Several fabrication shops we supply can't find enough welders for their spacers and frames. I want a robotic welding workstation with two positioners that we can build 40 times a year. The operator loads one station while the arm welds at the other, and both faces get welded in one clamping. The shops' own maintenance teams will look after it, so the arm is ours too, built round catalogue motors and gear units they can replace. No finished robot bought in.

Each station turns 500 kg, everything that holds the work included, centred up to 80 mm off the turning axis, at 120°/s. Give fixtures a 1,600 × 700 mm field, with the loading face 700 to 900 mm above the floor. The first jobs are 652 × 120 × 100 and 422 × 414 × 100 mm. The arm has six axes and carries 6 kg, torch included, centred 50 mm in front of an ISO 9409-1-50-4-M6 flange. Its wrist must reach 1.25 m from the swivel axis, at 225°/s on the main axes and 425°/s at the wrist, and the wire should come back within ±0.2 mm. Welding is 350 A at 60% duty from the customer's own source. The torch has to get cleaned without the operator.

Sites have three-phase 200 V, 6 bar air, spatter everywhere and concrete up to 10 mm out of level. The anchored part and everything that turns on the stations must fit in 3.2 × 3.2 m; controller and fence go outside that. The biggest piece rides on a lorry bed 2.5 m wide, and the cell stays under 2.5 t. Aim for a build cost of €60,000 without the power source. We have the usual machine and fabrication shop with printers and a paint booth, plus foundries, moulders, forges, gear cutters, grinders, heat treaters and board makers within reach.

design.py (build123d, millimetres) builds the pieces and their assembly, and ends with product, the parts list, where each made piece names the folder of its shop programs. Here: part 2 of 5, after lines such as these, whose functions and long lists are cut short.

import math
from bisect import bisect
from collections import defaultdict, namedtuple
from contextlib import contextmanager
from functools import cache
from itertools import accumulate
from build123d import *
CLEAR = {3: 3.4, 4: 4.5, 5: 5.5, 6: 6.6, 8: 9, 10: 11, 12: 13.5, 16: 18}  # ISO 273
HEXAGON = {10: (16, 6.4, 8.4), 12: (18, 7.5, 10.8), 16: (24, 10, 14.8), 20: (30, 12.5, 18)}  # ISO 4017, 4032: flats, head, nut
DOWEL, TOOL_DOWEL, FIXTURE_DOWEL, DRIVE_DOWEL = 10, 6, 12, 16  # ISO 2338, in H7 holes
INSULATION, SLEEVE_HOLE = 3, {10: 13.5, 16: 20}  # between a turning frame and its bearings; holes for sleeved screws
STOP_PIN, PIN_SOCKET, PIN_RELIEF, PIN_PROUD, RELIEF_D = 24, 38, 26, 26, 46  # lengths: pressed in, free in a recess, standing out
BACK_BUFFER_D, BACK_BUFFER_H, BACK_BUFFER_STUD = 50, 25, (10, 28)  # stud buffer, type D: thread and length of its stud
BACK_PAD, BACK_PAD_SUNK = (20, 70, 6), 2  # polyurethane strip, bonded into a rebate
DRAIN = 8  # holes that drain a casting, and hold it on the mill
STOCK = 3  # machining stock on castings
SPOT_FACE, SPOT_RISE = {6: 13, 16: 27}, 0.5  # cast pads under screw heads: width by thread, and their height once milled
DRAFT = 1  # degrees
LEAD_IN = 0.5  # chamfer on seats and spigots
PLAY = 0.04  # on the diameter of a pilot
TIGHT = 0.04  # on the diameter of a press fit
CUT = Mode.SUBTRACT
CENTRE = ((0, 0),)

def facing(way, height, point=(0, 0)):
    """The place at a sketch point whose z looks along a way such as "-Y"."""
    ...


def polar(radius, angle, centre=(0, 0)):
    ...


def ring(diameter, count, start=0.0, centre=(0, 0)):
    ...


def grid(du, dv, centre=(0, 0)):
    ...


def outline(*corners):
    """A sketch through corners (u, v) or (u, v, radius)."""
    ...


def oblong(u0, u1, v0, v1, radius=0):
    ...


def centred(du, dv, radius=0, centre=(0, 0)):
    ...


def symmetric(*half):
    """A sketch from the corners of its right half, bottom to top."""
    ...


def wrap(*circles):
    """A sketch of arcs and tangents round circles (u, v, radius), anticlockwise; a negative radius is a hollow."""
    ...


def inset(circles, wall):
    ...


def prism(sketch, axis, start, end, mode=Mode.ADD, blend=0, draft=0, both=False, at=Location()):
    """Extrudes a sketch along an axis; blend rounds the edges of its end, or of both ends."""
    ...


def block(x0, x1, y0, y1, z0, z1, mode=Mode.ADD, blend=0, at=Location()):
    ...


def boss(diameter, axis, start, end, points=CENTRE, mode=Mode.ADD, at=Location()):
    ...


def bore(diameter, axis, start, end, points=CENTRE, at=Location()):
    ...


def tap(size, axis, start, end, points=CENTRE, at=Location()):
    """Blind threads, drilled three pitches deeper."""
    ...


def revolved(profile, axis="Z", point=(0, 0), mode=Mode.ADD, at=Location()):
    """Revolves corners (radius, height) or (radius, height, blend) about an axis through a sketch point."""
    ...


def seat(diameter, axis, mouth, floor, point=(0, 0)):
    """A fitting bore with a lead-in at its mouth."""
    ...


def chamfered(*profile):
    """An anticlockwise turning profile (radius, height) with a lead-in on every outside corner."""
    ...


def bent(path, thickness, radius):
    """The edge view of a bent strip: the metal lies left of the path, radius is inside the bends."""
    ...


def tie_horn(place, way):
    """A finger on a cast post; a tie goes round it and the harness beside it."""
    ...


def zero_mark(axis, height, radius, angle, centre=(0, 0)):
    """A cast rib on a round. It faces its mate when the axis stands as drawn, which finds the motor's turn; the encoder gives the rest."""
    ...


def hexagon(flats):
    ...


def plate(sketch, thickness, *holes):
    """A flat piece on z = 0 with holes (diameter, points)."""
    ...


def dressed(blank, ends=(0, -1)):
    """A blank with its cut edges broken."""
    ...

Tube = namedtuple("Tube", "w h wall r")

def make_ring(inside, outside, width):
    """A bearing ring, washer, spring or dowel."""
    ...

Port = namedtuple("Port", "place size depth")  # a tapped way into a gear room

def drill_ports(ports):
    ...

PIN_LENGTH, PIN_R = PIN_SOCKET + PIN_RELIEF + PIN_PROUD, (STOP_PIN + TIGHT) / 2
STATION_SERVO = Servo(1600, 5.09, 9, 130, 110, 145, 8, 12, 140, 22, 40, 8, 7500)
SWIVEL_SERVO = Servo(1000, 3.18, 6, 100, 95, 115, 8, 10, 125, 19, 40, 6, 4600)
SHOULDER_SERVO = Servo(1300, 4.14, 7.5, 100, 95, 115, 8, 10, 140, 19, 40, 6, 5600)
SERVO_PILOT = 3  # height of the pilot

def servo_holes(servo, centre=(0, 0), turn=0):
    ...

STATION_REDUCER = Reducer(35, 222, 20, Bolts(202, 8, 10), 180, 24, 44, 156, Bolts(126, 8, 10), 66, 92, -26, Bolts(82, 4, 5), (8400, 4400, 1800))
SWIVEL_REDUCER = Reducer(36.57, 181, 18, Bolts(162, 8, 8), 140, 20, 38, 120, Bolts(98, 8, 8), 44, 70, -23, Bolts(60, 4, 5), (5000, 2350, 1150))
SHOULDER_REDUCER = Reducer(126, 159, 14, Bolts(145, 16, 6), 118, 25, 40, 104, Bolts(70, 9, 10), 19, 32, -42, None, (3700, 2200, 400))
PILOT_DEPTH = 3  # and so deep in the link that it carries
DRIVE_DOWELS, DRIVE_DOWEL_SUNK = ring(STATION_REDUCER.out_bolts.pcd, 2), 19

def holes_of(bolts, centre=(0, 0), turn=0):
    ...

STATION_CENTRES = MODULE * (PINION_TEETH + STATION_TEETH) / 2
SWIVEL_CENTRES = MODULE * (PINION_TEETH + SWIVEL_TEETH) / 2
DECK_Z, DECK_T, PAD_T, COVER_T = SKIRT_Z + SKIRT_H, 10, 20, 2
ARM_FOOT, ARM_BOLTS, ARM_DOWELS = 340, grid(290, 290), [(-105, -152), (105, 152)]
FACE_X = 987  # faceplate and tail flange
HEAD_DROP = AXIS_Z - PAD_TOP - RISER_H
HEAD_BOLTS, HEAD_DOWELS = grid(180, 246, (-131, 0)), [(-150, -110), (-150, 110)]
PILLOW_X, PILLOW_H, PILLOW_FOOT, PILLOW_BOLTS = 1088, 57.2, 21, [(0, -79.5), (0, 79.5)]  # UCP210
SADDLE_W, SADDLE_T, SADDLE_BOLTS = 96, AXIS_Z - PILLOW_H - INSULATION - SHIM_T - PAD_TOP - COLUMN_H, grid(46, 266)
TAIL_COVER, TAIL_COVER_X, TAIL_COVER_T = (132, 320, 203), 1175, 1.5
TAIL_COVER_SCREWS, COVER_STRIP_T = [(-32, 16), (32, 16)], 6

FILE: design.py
def make_cover_strip():
    return plate(oblong(-SADDLE_W / 2, SADDLE_W / 2, 1, 31, 3), COVER_STRIP_T, (CLEAR[6], TAIL_COVER_SCREWS))


def make_tail_cover():
    """The outer side lies on x = 0; the top and the two ends are bent from it."""
    (depth, length, height), t = TAIL_COVER, TAIL_COVER_T
    half, bend = length / 2, 2 * t
    with BuildPart() as cover:
        prism(bent([(-depth, -half), (0, -half), (0, half), (-depth, half)], t, t), "Z", 0, height - bend - 1)
        prism(bent([(0, 0), (0, height), (-depth, height)], t, t), "Y", bend + 1 - half, half - bend - 1)
        bore(CLEAR[6], "Y", -half, half, [(u + PILLOW_X - TAIL_COVER_X, v) for u, v in TAIL_COVER_SCREWS])
    return cover.part


def make_pillow_block():
    """UCP210 housing with its outer ring; the shaft lies along x through the origin."""
    with BuildPart() as housing:
        prism(centred(60, 206, 18), "Z", -PILLOW_H, PILLOW_FOOT - PILLOW_H, blend=2)
        prism(wrap((-63, -45, 0), (63, -45, 0), (0, 0, 56.8)), "X", -19, 19)
        boss(6, "Z", 50, 64)  # grease nipple
        bore(62.6, "X", -30, 30)
        for side in (-1, 1):
            bore(86, "X", side * 12, side * 19)
        bore(SLEEVE_HOLE[16], "Z", -PILLOW_H, PILLOW_FOOT - PILLOW_H, PILLOW_BOLTS)
    return housing.part


def make_pillow_ring():
    with BuildPart() as inner:
        boss(62.5, "X", -32.6, 19)
        bore(TAIL_JOURNAL, "X", -40, 40)
        bore(10, "Z", 0, 40, [(PILLOW_GRUB, 0)])
    return inner.part


TAIL_JOURNAL, PILLOW_GRUB, TAIL_FLANGE_T, TAIL_BOLTS = 50, -25, 18, ring(140, 6)
SPIGOT = 100  # centres a drop plate
TAIL_SHAFT_PROFILE = chamfered((0, -8), ((SPIGOT - PLAY) / 2, -8), ((SPIGOT - PLAY) / 2, 0), (85, 0), (85, TAIL_FLANGE_T), (35, TAIL_FLANGE_T),
                               (35, 62), (TAIL_JOURNAL / 2 - 0.01, 62), (TAIL_JOURNAL / 2 - 0.01, 128), (0, 128))


def make_tail_shaft():
    with BuildPart() as shaft:
        revolved(TAIL_SHAFT_PROFILE)
        bore(CLEAR[12], "Z", 0, TAIL_FLANGE_T, TAIL_BOLTS)
    return shaft.part


# ------------------------------------------------------------------ headstock: origin in the faceplate's face, x along the axis
HEAD_REAR, HEAD_BACK, HEAD_STEP, HEAD_FRONT = -288, -263, -85, -24
HEAD_R, HEAD_NOSE_R, HEAD_LEG, HEAD_WALL, HEAD_FOOT_T = 165, 150, 100, 12, 20
HEAD_BOLT_SEAT = HEAD_FOOT_T + SPOT_RISE - HEAD_DROP
HEAD_SEAT, HEAD_GEAR_FLOOR, HEAD_MOTOR = -80, -128, -143
HEAD_EARS = [(side * u, v) for side in (-1, 1) for u, v in ((140, 150), (128, -340))]
HEAD_MOTOR_AT, STATION_TURN = (0, -STATION_CENTRES), -90
HEAD_SEAL = (60, 80, 8)
HEAD_TOP, HEAD_LID_AT, HEAD_LID, HEAD_LID_T = 170, (-128, 0), (86, 110), 6
HEAD_SPLIT, HEAD_COVER_T = -280, 3  # rear cover above, socket plate below
HEAD_COVER_SCREWS = [(side * u, v) for side in (-1, 1) for u, v in ((95, -265), (140, -110), (105, 100))]
HEAD_PLATE_SCREWS = grid(190, 80, (0, -340))
HEAD_SOCKETS = {"Motor socket": (-50, -340), "Encoder socket": (-5, -340), "Return socket": (45, -340)}
SOCKET_SIZES = {"Motor socket": (25, 30), "Encoder socket": (20, 24), "Return socket": (30, 22)}  # neck, height outside
SOCKET_NECK = 14
FACEPLATE_T, FACEPLATE_SINK, FACE_BOLTS, FACE_DOWELS = 22, 20, ring(250, 6), ring(250, 2, 90)
FACEPLATE_SEAT, FACEPLATE_RECESS = HEAD_SEAT + STATION_REDUCER.out_z + INSULATION, STATION_REDUCER.out_d / 2 + INSULATION
FACEPLATE_R, FACEPLATE_LIP = 142, FACEPLATE_SEAT - INSULATION - PILOT_DEPTH
DOWEL_SLEEVE, DOWEL_SLEEVE_LENGTH = 20, 30  # insulates a drive dowel from the faceplate; 32 MPa at the peak torque
DOWEL_SLEEVE_GRIP = 0.03  # on its diameter; the dowel's own press fit adds to it
DOWEL_SLEEVE_R = (DOWEL_SLEEVE + DOWEL_SLEEVE_GRIP) / 2
DOWEL_SLEEVE_PROFILE = chamfered((DRIVE_DOWEL / 2, 0), (DOWEL_SLEEVE_R, 0), (DOWEL_SLEEVE_R, DOWEL_SLEEVE_LENGTH), (DRIVE_DOWEL / 2, DOWEL_SLEEVE_LENGTH))
ZERO_DOT = (3, 1.5)  # a zero mark on a turned piece: drill and depth
HEAD_BORE, BORE_TUBE_R, BORE_TUBE_END, BORE_TUBE_TIP = 55, HEAD_SEAL[0] / 2, -8, -220
BORE_TUBE_SEAT = BORE_TUBE_R - 0.025  # tube and seat are ground
BRUSH_X, BRUSH_D, BRUSH_TOP, BRUSH_STEM, BRUSH_LEAD = -173, 44, 69, 144, 133  # the lead clears the holder through 15 of wear
STEM_AT = (0, 5)  # off centre, so that the brush can't turn
RETURN_TIE = (-238, 120, -32)
SLIP_RING_R, SLIP_RING_W, SLIP_RING_HUB = 39, 48, 26  # ring and tube are both brass, so heat leaves their fit as it is
RING_BORE, RING_LIP = BORE_TUBE_R + PLAY, BORE_TUBE_TIP - BRUSH_X + SLIP_RING_W / 2
RING_SLIT, RING_SCREWS, RING_SCREW_SEAT, RING_SCREW_SINK, RING_THREAD = 2, [(-34, -8), (-34, -18)], 8, 8, 9
HOLDER_Z, HOLDER_TOP, HOLDER_ROOF, HOLDER_LENGTH, HOLDER_W, HOLDER_SCREWS = 45, 105, 97, 60, 72, [(-28, 85), (28, 85)]
BRUSH_SPRING = dict(wire=1.6, outer=26, active_coils=5, free_length=72, fitted_length=HOLDER_ROOF - BRUSH_TOP)  # 40 N new, 27 N worn
FACEPLATE_PROFILE = chamfered((BORE_TUBE_SEAT, FACEPLATE_SEAT), (FACEPLATE_RECESS, FACEPLATE_SEAT), (FACEPLATE_RECESS, FACEPLATE_LIP), (88, FACEPLATE_LIP),
                              (88, -FACEPLATE_T), (FACEPLATE_R, -FACEPLATE_T), (FACEPLATE_R, 0), ((SPIGOT - PLAY) / 2, 0), ((SPIGOT - PLAY) / 2, 8),
                              (HEAD_BORE / 2, 8), (HEAD_BORE / 2, BORE_TUBE_END), (BORE_TUBE_SEAT, BORE_TUBE_END))
INSULATOR_PROFILE = chamfered((47, FACEPLATE_SEAT - INSULATION), (STATION_REDUCER.out_d / 2, FACEPLATE_SEAT - INSULATION), (STATION_REDUCER.out_d / 2, FACEPLATE_LIP),
                              (FACEPLATE_RECESS - PLAY / 2, FACEPLATE_LIP), (FACEPLATE_RECESS - PLAY / 2, FACEPLATE_SEAT), (47, FACEPLATE_SEAT))
BORE_TUBE_PROFILE = [(HEAD_BORE / 2, BORE_TUBE_TIP), (HEAD_BORE / 2 + 1.5, BORE_TUBE_TIP), (BORE_TUBE_R, BORE_TUBE_TIP + 3),  # a cone for the seal's lip
                     (BORE_TUBE_R, BORE_TUBE_END - 2), (BORE_TUBE_R - LEAD_IN, BORE_TUBE_END), (HEAD_BORE / 2, BORE_TUBE_END)]
SLIP_RING_PROFILE = chamfered((HEAD_BORE / 2, -SLIP_RING_HUB), (SLIP_RING_R, -SLIP_RING_HUB), (SLIP_RING_R, SLIP_RING_W), (RING_BORE, SLIP_RING_W),
                              (RING_BORE, RING_LIP), (HEAD_BORE / 2, RING_LIP))


def keyhole(radius, leg, shoulder, bottom):
    """The headstock's section: a round top on a narrower leg."""
    knee = shoulder - (radius - leg)
    return wrap((8 - leg, bottom + 8, 8), (leg - 8, bottom + 8, 8), (leg + 15, knee - 6, -15), (radius - 15, shoulder + 6, 15), (0, 0, radius),
                (15 - radius, shoulder + 6, 15), (-leg - 15, knee - 6, -15))


@cache
def head_housing_casting():
    floor = HEAD_FOOT_T - HEAD_DROP
    with BuildPart() as housing:
        prism(oblong(HEAD_REAR + 2, HEAD_FRONT, -152, 152, 14), "Z", -HEAD_DROP - STOCK, floor, blend=3)
        boss(SPOT_FACE[16], "Z", floor, floor + STOCK, HEAD_BOLTS)
        prism(symmetric((150, floor - 8), (150, -190, 40), (168, -150, 40), (168, 178, 30), (112, 178, 22), (80, 156, 30)), "X", HEAD_REAR, HEAD_BACK)  # ears for flat mounting
        prism(keyhole(HEAD_R, HEAD_LEG, -150, floor - 10), "X", HEAD_BACK - 12, HEAD_STEP, blend=6, both=True)
        prism(keyhole(HEAD_NOSE_R, HEAD_LEG - 2, -85, floor - 10), "X", HEAD_STEP - 10, HEAD_FRONT, blend=5)
        block(-102, -82, -148, 148, floor - 8, -90, blend=5)  # side ribs
        block(-200, -184, -112, 112, floor - 8, -190, blend=4)
        for side in (-1, 1):  # pads for the rating plate and a valve box
            prism(oblong(-218, -135, -70, 60, 14), "Y", side * 140, side * 172, blend=3)
            prism(oblong(-250, -105, -142, -60, 20), "Y", side * 140, side * 178, blend=3)
            boss(44, "Y", side * 110, side * 154, [(-52, -85)])
            boss(16, "Y", side * 156, side * 168, [(-116, -10)])
            boss(24, "Y", side * 96, side * 114, [(-192, -348)])
            prism(wrap((-100, side * 48, 12), (-78, side * 48, 12)), "Z", 132, HEAD_TOP - 4, blend=3)  # lug at the lid's front corner
        prism(centred(*HEAD_LID, 10, HEAD_LID_AT), "Z", 140, HEAD_TOP)
        prism(keyhole(HEAD_R - HEAD_WALL, HEAD_LEG - HEAD_WALL, -145, floor + 2), "X", HEAD_BACK - 6, HEAD_MOTOR + 3, CUT, blend=6, both=True)
        prism(keyhole(130, 80, -158, floor + 14), "X", HEAD_REAR, HEAD_BACK, CUT)
        for side in (-1, 1):  # the ring round the reducer is cored out
            with BuildSketch(mode=Mode.PRIVATE) as pocket:
                SlotArc(Edge.make_three_point_arc(*[polar(132, 90 - side * a) for a in (16, 75, 134)]), 38)
            prism(pocket.face(), "X", HEAD_MOTOR - 6, HEAD_STEP - HEAD_WALL, CUT)
        prism(symmetric((68, -176, 12), (68, -40, 12), (32, 107, 12)), "X", HEAD_MOTOR + 4, HEAD_MOTOR - STOCK)  # pad for motor and brush
        block(HEAD_GEAR_FLOOR, HEAD_FRONT - HEAD_WALL, -86, 86, floor + 2, -182, CUT, blend=10)
        prism(oblong(-60, 60, -365, -215, 25), "X", HEAD_MOTOR, HEAD_GEAR_FLOOR + 1, CUT)
        bore(2 * HEAD_NOSE_R - 36, "X", HEAD_SEAT - 3, 0)
        boss(STATION_REDUCER.od + 4, "X", HEAD_SEAT - 4, HEAD_SEAT + STOCK)
        bore(STATION_REDUCER.body - 2 * STOCK, "X", HEAD_GEAR_FLOOR + STOCK, 0)
        bore(66, "X", HEAD_MOTOR - STOCK, 0)
        boss(12, "Y", RETURN_TIE[1] - 5, HEAD_R - 6, [RETURN_TIE[::2]])
        tie_horn(RETURN_TIE, (0, 0, 1))
        zero_mark("X", HEAD_FRONT - 11, HEAD_NOSE_R, 90)
    return housing.part


def make_head_housing():
    with BuildPart() as housing:
        add(head_housing_casting())
        block(-300, 0, -200, 200, -HEAD_DROP - STOCK, -HEAD_DROP, CUT)
        block(HEAD_MOTOR - STOCK, HEAD_MOTOR, -72, 72, -180, 112, CUT)
        bore(STATION_REDUCER.od + 6, "X", HEAD_SEAT, 0)
        seat(STATION_REDUCER.body, "X", HEAD_SEAT, HEAD_GEAR_FLOOR)
        seat(HEAD_SEAL[1], "X", HEAD_MOTOR, HEAD_MOTOR + HEAD_SEAL[2])
        seat(STATION_SERVO.pilot, "X", HEAD_MOTOR, HEAD_MOTOR + SERVO_PILOT + 1, HEAD_MOTOR_AT)
        bore(50, "X", HEAD_MOTOR, HEAD_MOTOR + STATION_SERVO.reach + 3, [HEAD_MOTOR_AT])
        tap(10, "X", HEAD_SEAT, HEAD_SEAT - 20, holes_of(STATION_REDUCER.case_bolts))
        tap(8, "X", HEAD_MOTOR, HEAD_MOTOR + 16, servo_holes(STATION_SERVO, HEAD_MOTOR_AT))
        tap(6, "X", HEAD_MOTOR, HEAD_MOTOR + 10, HOLDER_SCREWS)
        tap(6, "X", HEAD_REAR, HEAD_REAR + 11, HEAD_COVER_SCREWS + HEAD_PLATE_SCREWS)
        tap(6, "Z", HEAD_TOP, HEAD_TOP - 12, head_lid_screws(HEAD_LID_AT))
        bore(11, "Z", 85, HEAD_TOP, [(-116, 0)])  # grease way to the gears
        bore(CLEAR[16], "X", HEAD_REAR, 0, HEAD_EARS)
        bore(SPOT_FACE[16] + 1, "Z", HEAD_BOLT_SEAT, HEAD_BOLT_SEAT + STOCK, HEAD_BOLTS)
        bore(CLEAR[16], "Z", -HEAD_DROP, HEAD_BOLT_SEAT, HEAD_BOLTS)
        bore(DOWEL, "Z", -HEAD_DROP, HEAD_FOOT_T - HEAD_DROP, HEAD_DOWELS)
    return housing.part


def head_lid_screws(centre=(0, 0)):
    return grid(HEAD_LID[0] - 22, HEAD_LID[1] - 22, centre)


def make_head_lid():
    return plate(centred(*HEAD_LID, 10), HEAD_LID_T, (CLEAR[6], head_lid_screws()), (10, [(12, 0)]))


def make_vent_plug():
    with BuildPart() as plug:
        boss(10, "Z", -HEAD_LID_T, 0)
        prism(hexagon(17), "Z", 0, 7)
    return plug.part


def make_head_cover():
    return plate(symmetric((110, HEAD_SPLIT + 1, 6), (152, -140, 40), (152, 148, 110)), HEAD_COVER_T, (CLEAR[6], HEAD_COVER_SCREWS))


def make_socket_plate():
    return plate(oblong(-110, 110, -398, HEAD_SPLIT - 1, 6), HEAD_COVER_T, (CLEAR[6], HEAD_PLATE_SCREWS),
                 *[(SOCKET_SIZES[name][0] + 0.4, [place]) for name, place in HEAD_SOCKETS.items()])


def make_round_socket(name):
    """A panel socket: its collar lies on z = 0, its threaded neck points down."""
    neck, height = SOCKET_SIZES[name]
    with BuildPart() as socket:
        boss(neck, "Z", -SOCKET_NECK, height)
        prism(hexagon(neck + 6), "Z", 0, 5)
        bore(neck - 6, "Z", 8, height)
    return socket.part


def make_panel_nut(neck):
    return plate(hexagon(neck + 6), 5, (neck, CENTRE))


def make_faceplate():
    with BuildPart() as faceplate:
        revolved(FACEPLATE_PROFILE)
        bore(SLEEVE_HOLE[10], "Z", FACEPLATE_SEAT, 0, holes_of(STATION_REDUCER.out_bolts))
        bore(25, "Z", -FACEPLATE_SINK, 0, holes_of(STATION_REDUCER.out_bolts))
        bore(DOWEL_SLEEVE, "Z", FACEPLATE_SEAT, 0, DRIVE_DOWELS, Rot(0, 0, STATION_TURN))
        bore(12, "Z", -FACEPLATE_T, 0, FACE_BOLTS)
        bore(DOWEL, "Z", -FACEPLATE_T, 0, FACE_DOWELS)
        bore(ZERO_DOT[0], "Y", FACEPLATE_R - ZERO_DOT[1], FACEPLATE_R, [(0, -FACEPLATE_T / 2)])
    return faceplate.part


def make_faceplate_insulator():
    """A cup between reducer and faceplate: no welding current passes the reducer's bearings"""
    with BuildPart() as cup:
        revolved(INSULATOR_PROFILE)
        bore(SLEEVE_HOLE[10], "Z", FACEPLATE_LIP, FACEPLATE_SEAT, holes_of(STATION_REDUCER.out_bolts))
        bore(DRIVE_DOWEL + 0.5, "Z", FACEPLATE_LIP, FACEPLATE_SEAT, DRIVE_DOWELS, Rot(0, 0, STATION_TURN))
    return cup.part


def make_turned(profile):
    with BuildPart() as part:
        revolved(profile)
    return part.part


def make_slip_ring():
    """It slides on by hand, in contact grease, until its lip meets the tube's end; two screws close its slit hub."""
    with BuildPart() as slip_ring:
        revolved(SLIP_RING_PROFILE)
        block(-SLIP_RING_R, 0, -SLIP_RING_R - 1, SLIP_RING_R + 1, -RING_SLIT, 0, CUT)
        block(-SLIP_RING_R - 1, 0, -RING_SLIT / 2, RING_SLIT / 2, -SLIP_RING_HUB, 0, CUT)
        for x, z in RING_SCREWS:
            prism(wrap((x - RING_SCREW_SINK, z, RING_SCREW_SINK / 2), (x, z, RING_SCREW_SINK / 2)), "Y", RING_SCREW_SEAT, SLIP_RING_R, CUT)
        bore(CLEAR[4], "Y", 0, RING_SCREW_SEAT, RING_SCREWS)
        tap(4, "Y", 0, -RING_THREAD, RING_SCREWS)
    return slip_ring.part


def make_brush_holder():
    """Of phenolic laminate, which keeps the return off the housing; origin on the turning axis."""
    wall = HEAD_MOTOR - BRUSH_X
    with BuildPart() as holder:
        prism(oblong(wall - HOLDER_LENGTH, wall, -HOLDER_W / 2, HOLDER_W / 2, 3), "Z", HOLDER_Z, HOLDER_TOP)
        bore(BRUSH_D, "Z", HOLDER_Z, HOLDER_ROOF)
        bore(16.5, "Z", HOLDER_Z, HOLDER_TOP, [STEM_AT])
        bore(CLEAR[6], "X", wall - HOLDER_LENGTH, wall, HOLDER_SCREWS)
    return holder.part


def make_brush_spring():
    return make_ring(BRUSH_SPRING["outer"] - 2 * BRUSH_SPRING["wire"], BRUSH_SPRING["outer"], BRUSH_SPRING["fitted_length"])


def make_brush():
    with BuildPart() as brush:
        boss(BRUSH_D - 0.2, "Z", 0, BRUSH_TOP)
        boss(16, "Z", BRUSH_TOP, BRUSH_STEM, [STEM_AT])
        bore(2 * SLIP_RING_R, "X", -BRUSH_D, BRUSH_D)
    return brush.part


# ------------------------------------------------------------------ turnover frame: origin on the turning axis, midway
FRAME_L, FRAME_W, FRAME_TOP = 1800, 800, -50
FRAME_TUBE = Tube(80, 100, 4, 8)
STRIP_W, STRIP_T, STRIP_PITCH = 70, 15, 100
STRIP_DOWEL_X = 350  # under the fixture plate
RAIL_Y, RAIL_X = (FRAME_W - FRAME_TUBE.w) / 2, (FRAME_L - FRAME_TUBE.w) / 2
RAIL_Z = FRAME_TOP - STRIP_T - FRAME_TUBE.h / 2
RAIL_CAP_T = 3
RAIL_LENGTH, CROSS_RAIL_LENGTH = FRAME_L - 2 * RAIL_CAP_T, FRAME_W - 2 * FRAME_TUBE.w
FRAME_PAD_T, CORNER_PAD_T = 15, 10
SHELF_TOP = RAIL_Z - FRAME_TUBE.h / 2 - FRAME_PAD_T
DROP_W, DROP_T, DROP_BOTTOM, SHELF_T, SHELF_IN = 300, 25, -278, 20, 790
SHELF_BOLTS = grid(112, 230)
LINE_CLIP_HOLES = [(-18, 88), (18, 88)]  # for a clip on the fixture's lines, where they leave the headstock's bore
HEAD_PLATE_TOP, TAIL_PLATE_TOP = [(DROP_W / 2, 75, 10), (70, 160, 10)], [(DROP_W / 2, 20, 10), (80, 95, 10)]


def drop_plate_blank(driven):
    with BuildPart() as drop:
        prism(symmetric((DROP_W / 2, DROP_BOTTOM, 5), *(HEAD_PLATE_TOP if driven else TAIL_PLATE_TOP)), "Z", 0, DROP_T)
        seat(SPIGOT, "Z", 0, DROP_T)
        if driven:
            bore(CLEAR[12], "Z", 0, DROP_T, FACE_BOLTS)
            bore(19.5, "Z", DROP_T - 13, DROP_T, FACE_BOLTS)
            bore(DOWEL, "Z", 0, DROP_T, FACE_DOWELS)
            bore(6, "Z", 0, DROP_T, LINE_CLIP_HOLES)
        else:
            bore(12, "Z", 0, DROP_T, TAIL_BOLTS)
    return drop.part


def make_drop_plate(driven):
    return dressed(drop_plate_blank(driven))


def shelf_blank():
    return plate(oblong(SHELF_IN - RAIL_X, FACE_X - DROP_T - RAIL_X, -DROP_W / 2, DROP_W / 2), SHELF_T, (12, SHELF_BOLTS))


def make_shelf():
    return dressed(shelf_blank())


def frame_pad_blank():
    return plate(centred(2 * (RAIL_X - SHELF_IN) + 10, DROP_W - 20, 6), FRAME_PAD_T, (CLEAR[12], SHELF_BOLTS))


def make_frame_pad():
    return dressed(frame_pad_blank())


def make_corner_pad():
    return plate(centred(76, 62, 4), CORNER_PAD_T)


def make_rail_cap():
    return plate(centred(FRAME_TUBE.w - 2, FRAME_TUBE.h - 2, FRAME_TUBE.r), RAIL_CAP_T, (4.5, [(0, -38)]))


def frame_strip_blank():
    return plate(centred(FRAME_L, STRIP_W, 2), STRIP_T, (10, [(STRIP_PITCH * k, 0) for k in range(-8, 9)]), (FIXTURE_DOWEL, [(STRIP_DOWEL_X, 0)]))


def make_frame_strip():
    return dressed(frame_strip_blank(), [-1])


# ------------------------------------------------------------------ fixtures: origin on the plate's top, over the frame's middle
FIXTURE_T, CLAMP_BLOCK, CLAMP_BLOCK_T = 15, (80, 92), 25
FIXTURE_DOWELS = [(side * STRIP_DOWEL_X, side * RAIL_Y) for side in (1, -1)]
DOWEL_FLOAT = 1  # the second dowel stands in a slot that points at the first, and may lie so far off its pitch
WORK_H, WORK_T = 100, 14
NEAR_PLATE, NEAR_WORK = (-490, 560), (-295, 357, -55, 65)
FAR_PLATE, FAR_WORK = (-410, 410), (-222, 200, -200, 214)
# The windows reach 7 past the inner faces of a work's outer flats, which stand on the ledges that are left.
NEAR_WINDOWS, FAR_WINDOWS = [(-285, 347, -48, 58)], [(-290, 315, -150, 160), (-227, 205, -193, 207)]
CLAMP_REACH, CLAMP_BOLTS, CLAMP_FOOT_T = 125, grid(40, 36), 4  # reach: from a clamp's middle to the work's side
PUSH_Z, PUSH_STROKE, PUSH_BARREL = 26, 18, (32, 58)
PUSH_PIVOT, PUSH_KNEE, PUSH_PIN = (-22, PUSH_Z), (-4, PUSH_Z - 1.5), (22, PUSH_Z)  # shut, each toggle's knee lies past the line of its neighbours, on a stop
HOLD_PIVOT, HOLD_ROOT, HOLD_KNEE, HOLD_PIN = (14, 88), (-24, 76), (-3.5, 91), (16, 108)
RIVET, CLAMP_WEB, CLAMP_CHEEK, CLAMP_FORK = 6, 4, (4.2, 7), (7.2, 10)  # y of a clamp's three layers
# Each spindle is screwed in past touch and locked: a hold-down's by a quarter turn, which springs its bar to 750 N, a pusher's by a twelfth, to 1000 N.
# The clamps are drawn as they stand under that load.
SPINDLE_THREAD, JAM_NUT, CLAMP_SQUEEZE, HOLD_SPINDLE = 10, 5, 0.03, CLAMP_REACH + WORK_T / 2
SPINDLE_LENGTH = {"Push": 30, "Hold": 40}
HOLD_BAR, PLUNGER_END, PLUNGER_TAP = (86, 106), 106, 22  # the bar's underside and top; the plunger's end and the depth of its thread
STOP_SIZE, STOP_FOOT_T, STOP_BOLTS = (80, 25, 85), 18, [(-66, 0), (-38, 0)]
Fixture = namedtuple("Fixture", "span screws pushes holds stops")  # clamps and stops: x, y on the work's side, and the way they face
NEAR = Fixture(NEAR_PLATE, (-400, 0, 500),
               [(x, NEAR_WORK[2], 90) for x in (-257, 29, 315)] + [(NEAR_WORK[1], 5, 180)],
               [(x, y, turn) for x in (-112, 174) for y, turn in ((NEAR_WORK[2], 90), (NEAR_WORK[3], -90))],
               [(NEAR_WORK[0], -42, 0), (NEAR_WORK[0], 5, 0), (-200, NEAR_WORK[3], -90), (262, NEAR_WORK[3], -90)])
FAR = Fixture(FAR_PLATE, (-300, 300),
              [(x, FAR_WORK[3], -90) for x in (-175, 135)] + [(FAR_WORK[0], y, 0) for y in (-170, 170)],
              [(20, FAR_WORK[2], 90), (-20, FAR_WORK[3], -90)],
              [(x, FAR_WORK[2], 90) for x in (-170, 148)] + [(FAR_WORK[1], y, 180) for y in (-182, 196)])


def fixture_screws(fixture):
    return [(x, side * RAIL_Y) for x in fixture.screws for side in (-1, 1)]


def on_work(x, y, turn, back=0):
    return Pos(x, y) * Rot(0, 0, turn) * Pos(-back, 0)


def dowel_slot():
    (x, y), r = FIXTURE_DOWELS[1], (FIXTURE_DOWEL + PLAY) / 2
    return wrap(*[(*end, r) for end in ring(2 * DOWEL_FLOAT, 2, math.degrees(math.atan2(y, x)), (x, y))])


def drilled_fixture_plate(fixture, windows):
    with BuildPart() as table:
        prism(oblong(*fixture.span, -FRAME_W / 2, FRAME_W / 2, 4), "Z", -FIXTURE_T, 0)
        for window in windows:  # the underside is welded through them
            prism(oblong(*window, 10), "Z", -FIXTURE_T, 0, CUT)
        bore(CLEAR[10], "Z", -FIXTURE_T, 0, fixture_screws(fixture))
        bore(17.5, "Z", -10, 0, fixture_screws(fixture))
        bore(FIXTURE_DOWEL, "Z", -FIXTURE_T, 0, FIXTURE_DOWELS[:1])
        for clamp in fixture.pushes + fixture.holds:
            bore(6, "Z", -FIXTURE_T, 0, CLAMP_BOLTS, on_work(*clamp, CLAMP_REACH))
        for stop in fixture.stops:
            bore(8, "Z", -FIXTURE_T, 0, STOP_BOLTS, on_work(*stop))
    return table.part


def make_fixture_plate(fixture, windows):
    with BuildPart() as table:
        add(dressed(drilled_fixture_plate(fixture, windows)))
        prism(dowel_slot(), "Z", -FIXTURE_T, 0, CUT)
    return table.part


def make_clamp_block():
    return plate(centred(*CLAMP_BLOCK, 5), CLAMP_BLOCK_T, (CLEAR[6], CLAMP_BOLTS))


def make_work_stop():
    length, width, height = STOP_SIZE
    with BuildPart() as stop:
        prism(outline((0, 0), (0, height, 2), (-22, height, 2), (-22, STOP_FOOT_T, 7), (-length, STOP_FOOT_T, 2), (-length, 0)), "Y", -width / 2, width / 2)
        bore(CLEAR[8], "Z", 0, STOP_FOOT_T, STOP_BOLTS)
    return stop.part


def clamp_foot():
    prism(centred(58, 52, 5), "Z", 0, CLAMP_FOOT_T)
    bore(CLEAR[6], "Z", 0, CLAMP_FOOT_T, CLAMP_BOLTS)


PUSH_HANDLE = Pos(-12, 0, PUSH_Z + 36) * Rot(0, -18, 0)
HOLD_HANDLE = Pos(-40, 0, HOLD_PIN[1]) * Rot(0, 0, 180)


def cheeks(sketch, layer):
    for side in (-1, 1):
        prism(sketch, "Y", side * layer[0], side * layer[1])


def knee_swing(root, knee, pin, opened):
    """Degrees that a toggle's knee swings about its root while the far pin goes to its open place."""
    first, second, span = math.dist(root, knee), math.dist(knee, pin), math.dist(root, opened)
    slope = lambda point: math.atan2(point[1] - root[1], point[0] - root[0])
    return round(math.degrees(slope(opened) + math.acos((first ** 2 + span ** 2 - second ** 2) / (2 * first * span)) - slope(knee)), 1)


def make_clamp_link(*eyes):
    with BuildPart() as link:
        prism(wrap(*[(*eye, 5.5) for eye in eyes]), "Y", -CLAMP_WEB, CLAMP_WEB)
        bore(RIVET + 0.1, "Y", -CLAMP_WEB, CLAMP_WEB, eyes)
    return link.part


def make_push_clamp_base():
    with BuildPart() as base:
        clamp_foot()
        prism(outline((-28, 2), (28, 2), (54, PUSH_Z), (PUSH_BARREL[0], PUSH_Z), (PUSH_BARREL[0], 14), (-28, 14)), "Y", -8, 8)
        prism(wrap((PUSH_PIVOT[0], 10, 6), (*PUSH_PIVOT, 7)), "Y", -CLAMP_WEB, CLAMP_WEB)
        block(PUSH_KNEE[0] - 1, PUSH_KNEE[0] + 6, -8, 8, 10, PUSH_KNEE[1] - 7)  # stop of the handle
        boss(RIVET, "Y", -9, 9, [PUSH_PIVOT])
        boss(24, "X", *PUSH_BARREL, [(0, PUSH_Z)])
        bore(12.1, "X", *PUSH_BARREL, [(0, PUSH_Z)])
    return base.part


def make_push_clamp_handle():
    top = tuple(PUSH_HANDLE.position)[::2]
    with BuildPart() as handle:
        cheeks(wrap((*PUSH_PIVOT, 7), (*PUSH_KNEE, 7), (*top, 7)), CLAMP_CHEEK)
        boss(12, "Y", -6.5, 6.5, [top])
        boss(RIVET, "Y", -9, 9, [PUSH_KNEE])
        block(0, 60, -6, 6, -3, 3, at=PUSH_HANDLE)
        bore(RIVET + 0.1, "Y", -9, 9, [PUSH_PIVOT])
    return handle.part


def make_push_clamp_plunger():
    with BuildPart() as plunger:
        boss(12, "X", PUSH_PIN[0] - 6, PLUNGER_END, [(0, PUSH_Z)])
        boss(18, "X", PUSH_BARREL[1] + PUSH_STROKE, PLUNGER_END, [(0, PUSH_Z)])
        bore(SPINDLE_THREAD, "X", PLUNGER_END - PLUNGER_TAP, PLUNGER_END, [(0, PUSH_Z)])
        block(0, PUSH_PIN[0] + 7, -CLAMP_CHEEK[0], CLAMP_CHEEK[0], 0, 2 * PUSH_Z, CUT)
        boss(RIVET, "Y", -7, 7, [PUSH_PIN])
    return plunger.part

def make_hold_clamp_base():
    """The handle's two rivets stop on its top edge, one shut and one open."""
    edge = HOLD_KNEE[1] - RIVET / 2
    with BuildPart() as base:
        clamp_foot()
        cheeks(outline((-26, 2), (26, 2), (21, edge), (-16, edge), (-32, 80, 4)), CLAMP_CHEEK)
        cheeks(wrap((*HOLD_PIVOT, 7), (HOLD_PIVOT[0] - 2, 70, 5)), CLAMP_CHEEK)
        block(-22, 20, -5, 5, 2, 60)
        boss(RIVET, "Y", -CLAMP_CHEEK[1], CLAMP_CHEEK[1], [HOLD_PIVOT, HOLD_ROOT])
    return base.part


def make_hold_clamp_handle():
    tail = tuple(HOLD_HANDLE.position)[::2]
    with BuildPart() as handle:
        cheeks(wrap((*HOLD_KNEE, 6), (*HOLD_PIN, 6), (*tail, 6)), CLAMP_FORK)
        boss(10, "Y", -9, 9, [tail])
        boss(RIVET, "Y", -11, 11, [HOLD_KNEE, HOLD_PIN])
        block(0, 60, -6, 6, -3, 3, at=HOLD_HANDLE)
    return handle.part


def make_hold_clamp_arm():
    x, z = HOLD_PIVOT
    with BuildPart() as arm:
        block(x, HOLD_SPINDLE, -CLAMP_WEB, CLAMP_WEB, *HOLD_BAR)
        prism(wrap((x, z, 7), (*HOLD_PIN, 6)), "Y", -CLAMP_WEB, CLAMP_WEB)
        boss(2 * SPINDLE_THREAD, "Z", *HOLD_BAR, [(HOLD_SPINDLE, 0)])
        bore(SPINDLE_THREAD, "Z", *HOLD_BAR, [(HOLD_SPINDLE, 0)])
        bore(RIVET + 0.1, "Y", -CLAMP_WEB, CLAMP_WEB, [HOLD_PIVOT, HOLD_PIN])
    return arm.part


def make_clamp_tip(length, lock):
    """A copper-plated steel spindle, its head's face on z = 0, with its jam nut at the height lock."""
    flats, head, _ = HEXAGON[SPINDLE_THREAD]
    with BuildPart() as spindle:
        prism(hexagon(flats), "Z", 0, head)
        boss(SPINDLE_THREAD, "Z", head, head + length)
        prism(hexagon(flats), "Z", lock, lock + JAM_NUT)
    return spindle.part


def make_clamp_grip(handle):
    with BuildPart() as grip:
        block(22, 100, -10, 10, -7, 7, blend=5, at=handle)
        block(0, 60, TIGHT - 6, 6 - TIGHT, TIGHT - 3, 3 - TIGHT, CUT, at=handle)
    return grip.part


def make_near_work():
    """The customer's spacer beam, tacked: three flats with cross pieces."""
    x0, x1, y0, y1 = NEAR_WORK
    with BuildPart() as work:
        for y, height in ((y0, WORK_H), ((y0 + y1 - WORK_T) / 2, WORK_H - 15), (y1 - WORK_T, WORK_H)):
            block(x0, x1, y, y + WORK_T, 0, height)
        for k in range(5):
            block(x0 + 30 + 143 * k, x0 + 50 + 143 * k, y0 + 1, y1 - 1, 10, WORK_H - 20)
    return work.part


def make_far_work():
    """The customer's ladder spacer, tacked: two flats, the far one ribbed, with four rungs."""
    x0, x1, y0, y1 = FAR_WORK
    with BuildPart() as work:
        for y in (y0, y1 - WORK_T):
            block(x0, x1, y, y + WORK_T, 0, WORK_H)
        for x, width in ((x0, 28), (-102, 50), (22, 50), (x1 - 28, 28)):
            block(x, x + width, y0 + 1, y1 - 1, 0, 58)
        for x in (-150, -112, -30, 15, 135):
            block(x, x + 8, y1 - WORK_T - 10, y1 - 1, 0, WORK_H - 4)
    return work.part


# ------------------------------------------------------------------ arm: link lengths, ranges and the pose as drawn
SHOULDER, UPPER_ARM, ELBOW_RISE, FOREARM, WRIST_OFFSET, WRIST_DROP = (160, 420), 580, 210, 640, 24, 125
LEAN, WRIST_BENT = 45, 90  # the upper arm leans back, the forearm is level, the flange looks down
JOINT_FACE, JOINT_SEAT = -42, -22  # y of the near side of turret and elbow, and of their reducer seats
SHOULDER_STOP, ELBOW_STOP = (147, 290), (116, 31.5)  # on turret and elbow: the upper arm's front meets them 2 degrees past one end of the range
# Within a degree past the other ends, a buffer on its back meets the turret's lid over a post, and a pad there meets the elbow's barrel.
BACK_BUFFER_AT, BACK_PAD_AT = (-71, 250), (-58, UPPER_ARM - ELBOW_RISE)  # y and z on the upper arm

# ------------------------------------------------------------------ arm base: origin in the middle of its foot
ARM_FOOT_T, DRUM_R, DRUM_TOP, DRUM_WALL = 24, 162, 178, 16
SWIVEL_SEAT, BASE_DECK = 140, 80
SWIVEL_OUT = SWIVEL_SEAT - SWIVEL_REDUCER.out_z
SWIVEL_SEAL = (42, 62, 7)
DUCT_END, DUCT_TOP, BOX_SCREWS = -215, 150, grid(234, 90, (0, 72))
SWIVEL_STOP, SWIVEL_PIN_Z = (-184, 0), DRUM_TOP - PIN_LENGTH  # the swivel meets its buffer at 171 degrees
BASE_TIE, FEED_TIE = (-192, 19, 46), (-192, -66, 46)  # of the harness and of the welding cable
BASE_EARTH, STUD_THREAD, STUD_SHOULDER = facing("-X", -DRUM_R - 3, (58, 98)), 7, 4
BOX_PROFILE = [(DUCT_END, 0), (DUCT_END, 135), (-314, 135), (-362, 28), (-362, 0)]
BOX_HALF, BOX_WALL, BOX_FLANGE_T, BOX_LID_T = 108, 6, 10, 2
BOX_SCREW_SEAT = DUCT_END - BOX_FLANGE_T - SPOT_RISE
BOX_SLOPE = math.degrees(math.atan2(BOX_PROFILE[2][1] - BOX_PROFILE[3][1], BOX_PROFILE[2][0] - BOX_PROFILE[3][0]))
BOX_SLANT = Pos(BOX_PROFILE[3][0], 0, BOX_PROFILE[3][1]) * Rot(0, -BOX_SLOPE, 0) * Pos(66, 0)
BOX_SOCKETS = [BOX_SLANT * Pos(0, 42) * Rot(0, 0, 90), Pos(-280, 42, BOX_PROFILE[1][1]) * Rot(0, 0, 90)]  # motors, encoders
BOX_COUPLINGS = {"Welding coupling": (BOX_SLANT * Pos(0, -72), 30, "insulated welding panel plug 400 A, with cap"),
                 "Gas coupling": (Pos(-255, -32, BOX_PROFILE[1][1]), 20, "bulkhead gas coupling for 6 mm hose, with cap")}
HEAVY_SCREWS = grid(83, 32)  # size 10 B heavy-duty housing
BOX_LID_SCREWS = [(-241, 16), (-241, 120), (-305, 120), (-346, 16)]
BOARD_SIZE, BOARD_AT, BOARD_Z, BOARD_T = (70, 150), (-286, 0), 18, 1.6
BOARD_SCREWS = grid(BOARD_SIZE[0] - 10, BOARD_SIZE[1] - 10)
PACK_AT, PACK_SCREWS = (-283, 62), [(-28, 0), (28, 0)]
SWIVEL_TUBE_R, SWIVEL_TUBE_LOW, SWIVEL_TUBE_TOP, SWIVEL_TUBE_SCREWS = SWIVEL_SEAL[0] / 2, BASE_DECK - 4, 202, ring(56, 2, 90)
SWIVEL_TUBE_BORE, TUBE_CONE = 44, 3  # the seal's land passes the base's bore with 1 mm to spare; a cone leads each into its place
SWIVEL_TUBE_SEAT = (SWIVEL_TUBE_BORE + TIGHT) / 2
CABLE_WAY_R, BUSH_BORE, BUSH_LENGTH = 19, 17.6, 12  # two bushes keep the harness off the steel tube's rims
BUSH_SKIRT, BUSH_BEAD, BEAD_ROOM = CABLE_WAY_R - 0.05, CABLE_WAY_R + 0.35, CABLE_WAY_R + 0.45  # radii: a bead on each snaps into a groove
BUSH_NECK = [(BUSH_BEAD, -9.6), (BUSH_SKIRT, -8.7), (BUSH_SKIRT, 0)]
BEAD_GROOVE = [(CABLE_WAY_R, 8.6), (BEAD_ROOM, 9.6), (BEAD_ROOM, 11), (CABLE_WAY_R, BUSH_LENGTH)]  # radius, and depth from the tube's end
UPPER_GROOVE, LOWER_GROOVE = ([(r, end + way * depth) for r, depth in BEAD_GROOVE] for end, way in ((SWIVEL_TUBE_TOP, -1), (SWIVEL_TUBE_LOW, 1)))
SWIVEL_BUSH_PROFILE = [(BUSH_BORE + 0.5, -BUSH_LENGTH), (BUSH_SKIRT - 0.1, -BUSH_LENGTH), (BUSH_BEAD, -10), *BUSH_NECK, (23, 0), (23, 6.5), (22.5, 7), (21.7, 7),
                       (20.5, 6.6), (19, 5.2), (18, 3), (BUSH_BORE, 0), (BUSH_BORE, -10)]
SWIVEL_TUBE_PROFILE = chamfered((CABLE_WAY_R, SWIVEL_TUBE_LOW), (33, SWIVEL_TUBE_LOW), (33, BASE_DECK), (SWIVEL_TUBE_SEAT, BASE_DECK),
                                (SWIVEL_TUBE_SEAT, SWIVEL_OUT - TUBE_CONE), (SWIVEL_TUBE_R, SWIVEL_OUT), (SWIVEL_TUBE_R, SWIVEL_TUBE_TOP - TUBE_CONE),
                                (SWIVEL_TUBE_R - 1, SWIVEL_TUBE_TOP), (CABLE_WAY_R, SWIVEL_TUBE_TOP), *UPPER_GROOVE, *LOWER_GROOVE[::-1])


@cache
def arm_base_casting():
    inner = DRUM_R - DRUM_WALL
    with BuildPart() as base:
        prism(centred(ARM_FOOT, ARM_FOOT, 18), "Z", -STOCK, ARM_FOOT_T, blend=4, draft=DRAFT)
        revolved([(0, 0), (DRUM_R + 1, 0), (DRUM_R - 1, DRUM_TOP, 3), (0, DRUM_TOP)])
        prism(oblong(-110, 110, 4, DUCT_TOP, 8), "X", DUCT_END + 5, -100)
        prism(oblong(-126, 126, 2, DUCT_TOP - 6, 10), "X", DUCT_END - STOCK, DUCT_END + 18, blend=3)
        revolved([(0, -STOCK), (inner, -STOCK), (inner - 2, BASE_DECK + 2, 8), (68, BASE_DECK + 2), (64, BASE_DECK - STOCK), (0, BASE_DECK - STOCK)], mode=CUT)
        revolved([(0, SWIVEL_OUT + 5), (72, SWIVEL_OUT + 5), (76, SWIVEL_OUT - 2), (inner - 2, SWIVEL_OUT - 2, 8), (inner, DRUM_TOP), (0, DRUM_TOP)], mode=CUT)
        prism(oblong(-80, 80, 26, 72, 10), "X", DUCT_END - STOCK, -100, CUT)
        prism(oblong(-94, 94, 22, 128, 10), "X", DUCT_END - STOCK, -DRUM_R - 3, CUT, blend=5)
        prism(oblong(DUCT_END + 6, -DRUM_R + 8, -34, 34, 8), "Z", DUCT_TOP - 10, SWIVEL_PIN_Z - 6)  # socket of the stop pin
        prism(centred(STOP_PIN + 12, RELIEF_D + 2, 16, SWIVEL_STOP), "Z", DUCT_TOP, SWIVEL_PIN_Z + PIN_SOCKET, CUT)
        for post in (BASE_TIE, FEED_TIE):
            boss(11, "Z", 20, post[2] + 7, [post[:2]])
            tie_horn(post, (1, 0, 0))
        zero_mark("Z", DRUM_TOP - 9, DRUM_R - 1, -45)
        bore(SWIVEL_TUBE_BORE - 2 * STOCK, "Z", 0, DRUM_TOP)
    return base.part


def make_arm_base():
    with BuildPart() as base:
        add(arm_base_casting())
        block(DUCT_END, 200, -200, 200, 0, 200, Mode.INTERSECT)
        bore(160, "Z", SWIVEL_OUT + PILOT_DEPTH, DRUM_TOP)
        bore(140, "Z", BASE_DECK - STOCK, BASE_DECK)
        seat(SWIVEL_REDUCER.out_d, "Z", SWIVEL_OUT + PILOT_DEPTH, SWIVEL_OUT)
        bore(SWIVEL_TUBE_BORE, "Z", BASE_DECK, SWIVEL_OUT)
        bore(CLEAR[8], "Z", BASE_DECK, SWIVEL_OUT, holes_of(SWIVEL_REDUCER.out_bolts, turn=SWIVEL_MOTOR_TURN))
        bore(CLEAR[16], "Z", 0, ARM_FOOT_T, ARM_BOLTS)
        bore(DOWEL, "Z", 0, ARM_FOOT_T, ARM_DOWELS)
        tap(6, "X", DUCT_END, DUCT_END + 12, BOX_SCREWS)
        bore(STOP_PIN, "Z", DUCT_TOP, SWIVEL_PIN_Z, [SWIVEL_STOP])
        tap(4, "Z", BASE_DECK, BASE_DECK + 9, SWIVEL_TUBE_SCREWS)
        tap(5, "Z", 0, -9, at=BASE_EARTH)
    return base.part


def make_flanged_tube(profile, screws):
    with BuildPart() as liner:
        revolved(profile)
        bore(CLEAR[4], "Z", 0, max(z for _, z in profile), screws)
    return liner.part


def make_earth_stud(size):
    """With its shoulder, and its nut above the cable lugs."""
    with BuildPart() as stud:
        boss(size, "Z", -STUD_THREAD, 8 + size)
        prism(hexagon(1.6 * size), "Z", 0, STUD_SHOULDER)
        prism(hexagon(1.6 * size), "Z", STUD_SHOULDER + 2, STUD_SHOULDER + 2 + 0.8 * size)
    return stud.part


@cache
def connector_box_casting():
    skin = outline((DUCT_END + STOCK, 0), (DUCT_END + STOCK, BOX_PROFILE[1][1]), *[(*p, 10) for p in BOX_PROFILE[2:]])
    with BuildPart() as box:
        prism(skin, "Y", BOX_HALF, -BOX_HALF, blend=2)
        prism(oblong(-126, 126, 2, DUCT_TOP - 6, 10), "X", DUCT_END + STOCK, DUCT_END - BOX_FLANGE_T)
        boss(SPOT_FACE[6], "X", DUCT_END - BOX_FLANGE_T, DUCT_END - BOX_FLANGE_T - STOCK, BOX_SCREWS)
        prism(Face(skin.outer_wire().offset_2d(-BOX_WALL)), "Y", BOX_WALL - BOX_HALF, BOX_HALF - BOX_WALL, CUT)
        prism(oblong(-94, 94, 22, 122, 10), "X", DUCT_END - BOX_FLANGE_T, DUCT_END + STOCK, CUT)
        prism(outline((-248, 22, 8), (-248, 114, 8), (-304, 114, 8), (-345, 22, 8)), "Y", 0, BOX_HALF, CUT)
        for place in BOX_SOCKETS:
            prism(centred(68, 37, 3), "Z", -BOX_WALL - 1, 1, CUT, at=place)
        for place, neck, _ in BOX_COUPLINGS.values():
            bore(neck + 2, "Z", -BOX_WALL - 1, 1, at=place)
    return box.part


def make_connector_box():
    with BuildPart() as box:
        add(connector_box_casting())
        block(DUCT_END, 0, -200, 200, -10, 200, CUT)
        bore(SPOT_FACE[6] + 1, "X", BOX_SCREW_SEAT, BOX_SCREW_SEAT - STOCK, BOX_SCREWS)
        bore(CLEAR[6], "X", BOX_SCREW_SEAT, DUCT_END, BOX_SCREWS)
        bore(4, "Y", BOX_HALF - BOX_WALL, BOX_HALF, BOX_LID_SCREWS)
        bore(CLEAR[3], "Z", 0, BOX_WALL, [(BOARD_AT[0] + u, BOARD_AT[1] + v) for u, v in BOARD_SCREWS])
        for place in BOX_SOCKETS:
            bore(4, "Z", -BOX_WALL - 1, 1, HEAVY_SCREWS, place)
    return box.part


def make_box_lid():
    pack = [(PACK_AT[0] + u, PACK_AT[1] + v) for u, v in PACK_SCREWS]
    return plate(wrap(*[(*p, 8) for p in BOX_LID_SCREWS]), BOX_LID_T, (CLEAR[4], BOX_LID_SCREWS + pack))


def make_heavy_socket():
    with BuildPart() as socket:
        prism(centred(93, 43, 4), "Z", 0, 4)
        prism(centred(73, 43, 5), "Z", 4, 28)
        block(-32, 32, -17, 17, -10, 0)  # insert
        for side in (-1, 1):  # locking levers
            prism(wrap((side * 20, 16, 6), (side * 30, 38, 5)), "Y", -24, 24)
        block(-37, 37, -21.7, 21.7, 28, 50, CUT)
        bore(CLEAR[4], "Z", 0, 4, HEAVY_SCREWS)
    return socket.part


def make_heavy_hood():
    with BuildPart() as hood:
        prism(centred(73, 43, 6), "Z", 28, 80, blend=4, draft=2)
        prism(hexagon(30), "Z", 80, 90)
        boss(26, "Z", 90, 100)
    return hood.part


def make_coupling(neck):
    with BuildPart() as coupling:
        boss(neck, "Z", -SOCKET_NECK, 0)
        prism(hexagon(neck + 8), "Z", 0, 10)
        revolved([(0, 10), (11, 10), (11, 22), (15, 22), (15, 42, 3), (0, 42)])
        bore(4, "Z", -SOCKET_NECK, 38)
    return coupling.part


def make_encoder_board():
    return plate(centred(*BOARD_SIZE), BOARD_T, (3.2, BOARD_SCREWS))


def make_standoff():
    return plate(hexagon(5.5), BOARD_Z - BOX_WALL, (3, CENTRE))


def make_battery_pack():
    """Two AA lithium cells in a holder with two threaded inserts."""
    with BuildPart() as pack:
        prism(centred(66, 54, 8), "Z", 0, 8)
        boss(14.5, "Y", -25, 25, [(-9, 13), (9, 13)])
        bore(4, "Z", 0, 8, PACK_SCREWS)
    return pack.part


# ------------------------------------------------------------------ turret: same origin as the arm base
TURRET_LOW, TURRET_FLOOR, SWIVEL_MOTOR_Z, TURRET_TOP, TURRET_LID_T = 181, 197, 200, 268, 3
TURRET_R, TURRET_SIDE, TURRET_FRONT, TURRET_WALL = 183, -152, 116, 12
CHEEK_X, CHEEK_FAR, CHEEK_R, SHOULDER_MOTOR_Y = 48, 27, 92, 30
SWIVEL_MOTOR_TURN = 112.5
SWIVEL_MOTOR_AT = polar(SWIVEL_CENTRES, SWIVEL_MOTOR_TURN)
PINION_ROOM, PINION_FLOOR = 50, SWIVEL_MOTOR_Z - SWIVEL_SERVO.reach - 3
TURRET_LID_SCREWS = [polar(TURRET_R - 7, a) for a in (72, 120, 170, 220)] + [(50, TURRET_SIDE + 7), (97, -142), (TURRET_FRONT - 7, -70), (TURRET_FRONT - 7, 60), (101, 147)]
LID_SEAM = 72  # through the gland, so that the lid closes round the finished harness
MOTOR_GLAND_AT = (LID_SEAM, 112)
OUTLET_Y, OUTLET_Z, OUTLET_D = TURRET_SIDE - 3, 228, 38
OUTLET_PAD, OUTLET_SCREWS = [(-62, OUTLET_Z, 26), (58, OUTLET_Z, 26)], [(x, OUTLET_Z) for x in (-78, -6, 74)]
OUTLETS = [(-40, OUTLET_Z), (28, OUTLET_Z)]  # glands of the harness and of the welding cable
LID_PARTS = {"Turret lid": (-200, LID_SEAM - 0.2, -200, 200), "Near lid corner": (LID_SEAM + 0.2, 200, -200, 0), "Far lid corner": (LID_SEAM + 0.2, 200, 0, 200)}
GREASE_PLUGS = [polar(56, a) for a in (194, 285)]  # to fill and to vent the swivel's gears
SHOULDER_PIN_Y, PORT_BOSS = JOINT_FACE + PIN_RELIEF + PIN_SOCKET, 22
SHOULDER_PORTS = (Port(facing("+X", SHOULDER[0] + CHEEK_R + 3, (10, SHOULDER[1])), 6, 50),
                  Port(facing("+Z", SHOULDER[1] + CHEEK_R + 3, (SHOULDER[0], 10)), 10, 52))  # grease inlet and vent, behind the reducer
TURRET_TIE, TURRET_DRAINS = (-48, -62, 240), [(-125, -30), (70, -95), (60, 110)]
BUFFER_POST = (SHOULDER[0] - BACK_BUFFER_AT[1], BACK_BUFFER_AT[0])  # bears the lid where the upper arm's buffer lands


def turret_plan(wall=0):
    side, front = TURRET_SIDE + 30, TURRET_FRONT - 30
    return wrap(*inset([(0, 0, TURRET_R), (-96, side, 30), (front, side, 30), (front, 130, 30)], wall))


def joint_seats(unit, servo, motor_face, centre):
    """The seats of a reducer and of its motor, in line, at shoulder or elbow."""
    bore(unit.od + 3, "Y", JOINT_FACE, JOINT_SEAT, [centre])
    seat(unit.body, "Y", JOINT_SEAT, JOINT_SEAT + unit.depth + 2, centre)
    seat(servo.pilot, "Y", motor_face, JOINT_SEAT, centre)
    tap(unit.case_bolts.size, "Y", JOINT_SEAT, JOINT_SEAT + 14, holes_of(unit.case_bolts, centre))
    tap(servo.screw, "Y", motor_face, motor_face - 14, servo_holes(servo, centre))


@cache
def turret_casting():
    with BuildPart() as turret:
        boss(2 * DRUM_R + 4, "Z", TURRET_LOW, TURRET_FLOOR - 2)
        prism(turret_plan(), "Z", TURRET_TOP, TURRET_LOW + 2, blend=6, draft=DRAFT)
        prism(turret_plan(TURRET_WALL + 2), "Z", TURRET_TOP, TURRET_FLOOR, CUT, blend=6, draft=DRAFT)
        prism(wrap((CHEEK_X + 12, TURRET_LOW + 13, 12), (184, TURRET_LOW + 21, 20), (*SHOULDER, CHEEK_R)), "Y", JOINT_FACE, CHEEK_FAR, blend=6, both=True)
        prism(centred(112, 112, 12, SHOULDER), "Y", 0, SHOULDER_MOTOR_Y + STOCK)
        prism(outline((72, 212, 10), (230, 212), (230, 275), (190, 275, 10), (190, 318, 10), (80, 318, 10)), "Y", JOINT_FACE + 15, CHEEK_FAR - 15, CUT)
        boss(SWIVEL_REDUCER.od + 8, "Z", SWIVEL_SEAT - STOCK, TURRET_LOW + 1)
        boss(74, "Z", SWIVEL_SEAT + 8, TURRET_LOW + 1, [SWIVEL_MOTOR_AT])
        prism(wrap((0, 0, 36), (46, -40, 14), (126, -40, 14), (126, 40, 14), (46, 40, 14)), "Z", TURRET_FLOOR - 1, SWIVEL_MOTOR_Z + STOCK, at=Rot(0, 0, SWIVEL_MOTOR_TURN))
        block(167, 207, -12, 12, DRUM_TOP - 12, TURRET_LOW + 26, blend=3)  # meets the top of the stop pin past the end of the range
        boss(RELIEF_D + 22, "Y", JOINT_FACE + 10, CHEEK_FAR - 10, [SHOULDER_STOP])  # socket of the shoulder's stop pin
        bore(RELIEF_D, "Y", JOINT_FACE, JOINT_FACE + PIN_RELIEF, [SHOULDER_STOP])
        boss(BACK_BUFFER_D, "Z", TURRET_FLOOR - 1, TURRET_TOP, [BUFFER_POST])
        bore(BACK_BUFFER_D - 2 * TURRET_WALL, "Z", TURRET_FLOOR, TURRET_TOP, [BUFFER_POST])
        for port in SHOULDER_PORTS:
            boss(PORT_BOSS, "Z", -8, 0, at=port.place)
        boss(9, "Z", TURRET_FLOOR - 1, TURRET_TIE[2] + 8, [TURRET_TIE[:2]])
        tie_horn(TURRET_TIE, (0, -1, 0))
        zero_mark("Z", TURRET_LOW + 7, DRUM_R + 2, -45)
        prism(wrap(*OUTLET_PAD), "Y", TURRET_SIDE + 4, OUTLET_Y, blend=2)
        bore(OUTLET_D, "Y", OUTLET_Y, TURRET_SIDE + 2 * TURRET_WALL, OUTLETS)
        prism(outline((JOINT_FACE + 2, 188), (JOINT_FACE + 2, 262), (JOINT_FACE - 8, 262), (-78, 204), (-78, 188)), "X", 108, 138)  # rib of the cheek
        bore(SWIVEL_REDUCER.body - 2 * STOCK, "Z", 100, SWIVEL_MOTOR_Z - 15 - STOCK)
        bore(46, "Z", 100, 220)
        bore(PINION_ROOM - 2 * STOCK, "Z", SWIVEL_MOTOR_Z + STOCK, PINION_FLOOR + STOCK, [SWIVEL_MOTOR_AT])  # the pinion's room is cored
        bore(SHOULDER_REDUCER.od - STOCK, "Y", JOINT_FACE, JOINT_SEAT - STOCK, [SHOULDER])
        bore(SHOULDER_SERVO.pilot - 2 * STOCK, "Y", JOINT_FACE, 50, [SHOULDER])
    return turret.part


def make_turret():
    with BuildPart() as turret:
        add(turret_casting())
        prism(wrap((0, 0, 37), (46, -40, 15), (126, -40, 15), (126, 40, 15), (46, 40, 15)), "Z", SWIVEL_MOTOR_Z, SWIVEL_MOTOR_Z + STOCK, CUT, at=Rot(0, 0, SWIVEL_MOTOR_TURN))
        bore(220, "Z", 100, SWIVEL_SEAT)
        bore(2 * CHEEK_R, "Y", SHOULDER_MOTOR_Y, SHOULDER_MOTOR_Y + STOCK, [SHOULDER])
        seat(SWIVEL_REDUCER.body, "Z", SWIVEL_SEAT, SWIVEL_MOTOR_Z - 15)
        seat(SWIVEL_SEAL[1], "Z", SWIVEL_MOTOR_Z, SWIVEL_MOTOR_Z - SWIVEL_SEAL[2])
        seat(SWIVEL_SERVO.pilot, "Z", SWIVEL_MOTOR_Z, SWIVEL_MOTOR_Z - SERVO_PILOT - 1, SWIVEL_MOTOR_AT)
        bore(PINION_ROOM, "Z", SWIVEL_MOTOR_Z, PINION_FLOOR, [SWIVEL_MOTOR_AT])
        tap(8, "Z", SWIVEL_SEAT, SWIVEL_SEAT + 15, holes_of(SWIVEL_REDUCER.case_bolts, turn=SWIVEL_MOTOR_TURN))
        tap(8, "Z", SWIVEL_MOTOR_Z, SWIVEL_MOTOR_Z - 16, servo_holes(SWIVEL_SERVO, SWIVEL_MOTOR_AT, SWIVEL_MOTOR_TURN))
        bore(DRAIN, "Z", TURRET_LOW, TURRET_FLOOR, TURRET_DRAINS)
        bore(10, "Z", TURRET_LOW, TURRET_FLOOR, GREASE_PLUGS)
        tap(4, "Z", TURRET_TOP, TURRET_TOP - 9, TURRET_LID_SCREWS)
        tap(4, "Y", OUTLET_Y, OUTLET_Y + 10, OUTLET_SCREWS)
        joint_seats(SHOULDER_REDUCER, SHOULDER_SERVO, SHOULDER_MOTOR_Y, SHOULDER)
        bore(STOP_PIN, "Y", JOINT_FACE, SHOULDER_PIN_Y, [SHOULDER_STOP])
        drill_ports(SHOULDER_PORTS)
    return turret.part


def make_turret_lid(name):
    with BuildPart() as lid:
        prism(turret_plan(), "Z", 0, TURRET_LID_T)
        prism(oblong(CHEEK_X + 2, 200, JOINT_FACE - 2, SHOULDER_MOTOR_Y + 2, 4), "Z", 0, TURRET_LID_T, CUT)
        prism(centred(104, 110, 14, (SWIVEL_CENTRES, 0)), "Z", 0, TURRET_LID_T, CUT, at=Rot(0, 0, SWIVEL_MOTOR_TURN))
        bore(CLEAR[4], "Z", 0, TURRET_LID_T, TURRET_LID_SCREWS)
        bore(GLAND[BRANCH] + 0.4, "Z", 0, TURRET_LID_T, [MOTOR_GLAND_AT])
        block(*LID_PARTS[name], 0, TURRET_LID_T, Mode.INTERSECT)
    return lid.part


BUNDLE, BRANCH, WRIST_BRANCH = 15, 9, 7  # what the glands grip: the harness or the welding cable, and two branches
GLAND = {BUNDLE: 25, BRANCH: 20, WRIST_BRANCH: 16}  # their threads, of 1.5 pitch
GLAND_NAMES = {BUNDLE: "Cable gland", BRANCH: "Small cable gland", WRIST_BRANCH: "Wrist cable gland"}


def make_outlet_cover():
    return plate(wrap(*inset(OUTLET_PAD, 1)), COVER_T, (CLEAR[4], OUTLET_SCREWS), (GLAND[BUNDLE] + 0.4, OUTLETS))


def make_gland(bundle):
    neck = GLAND[bundle]
    with BuildPart() as gland:
        boss(neck, "Z", -11, 0)
        prism(hexagon(neck + 4), "Z", 0, 5)
        revolved([(0, 5), (neck / 2 + 1, 5), (neck / 2 + 1, 16, 3), (0, 16)])
        bore(bundle, "Z", -11, 16)
    return gland.part


# ------------------------------------------------------------------ upper arm: origin on axis 2, z toward axis 3
ARM_OUTLINE = [(0, 0, 95), (380, 310, -390), (0, UPPER_ARM, 74), (22, 468, 142), (40, 70, 160)]
ARM_INNER, ARM_OUTER, ARM_CROWN, ARM_WALL = -45, -100, -115, 9
ARM_BACK = ARM_OUTLINE[-1][0] - ARM_OUTLINE[-1][2]  # x of the straight flank
BUFFER_SEAT, BUFFER_THREAD, PAD_SEAT = ARM_BACK - 1, 15, ARM_BACK + BACK_PAD_SUNK
ARM_WEB, ARM_POCKET, CAP_D, CAP_T = -80, 92, 98.2, 6
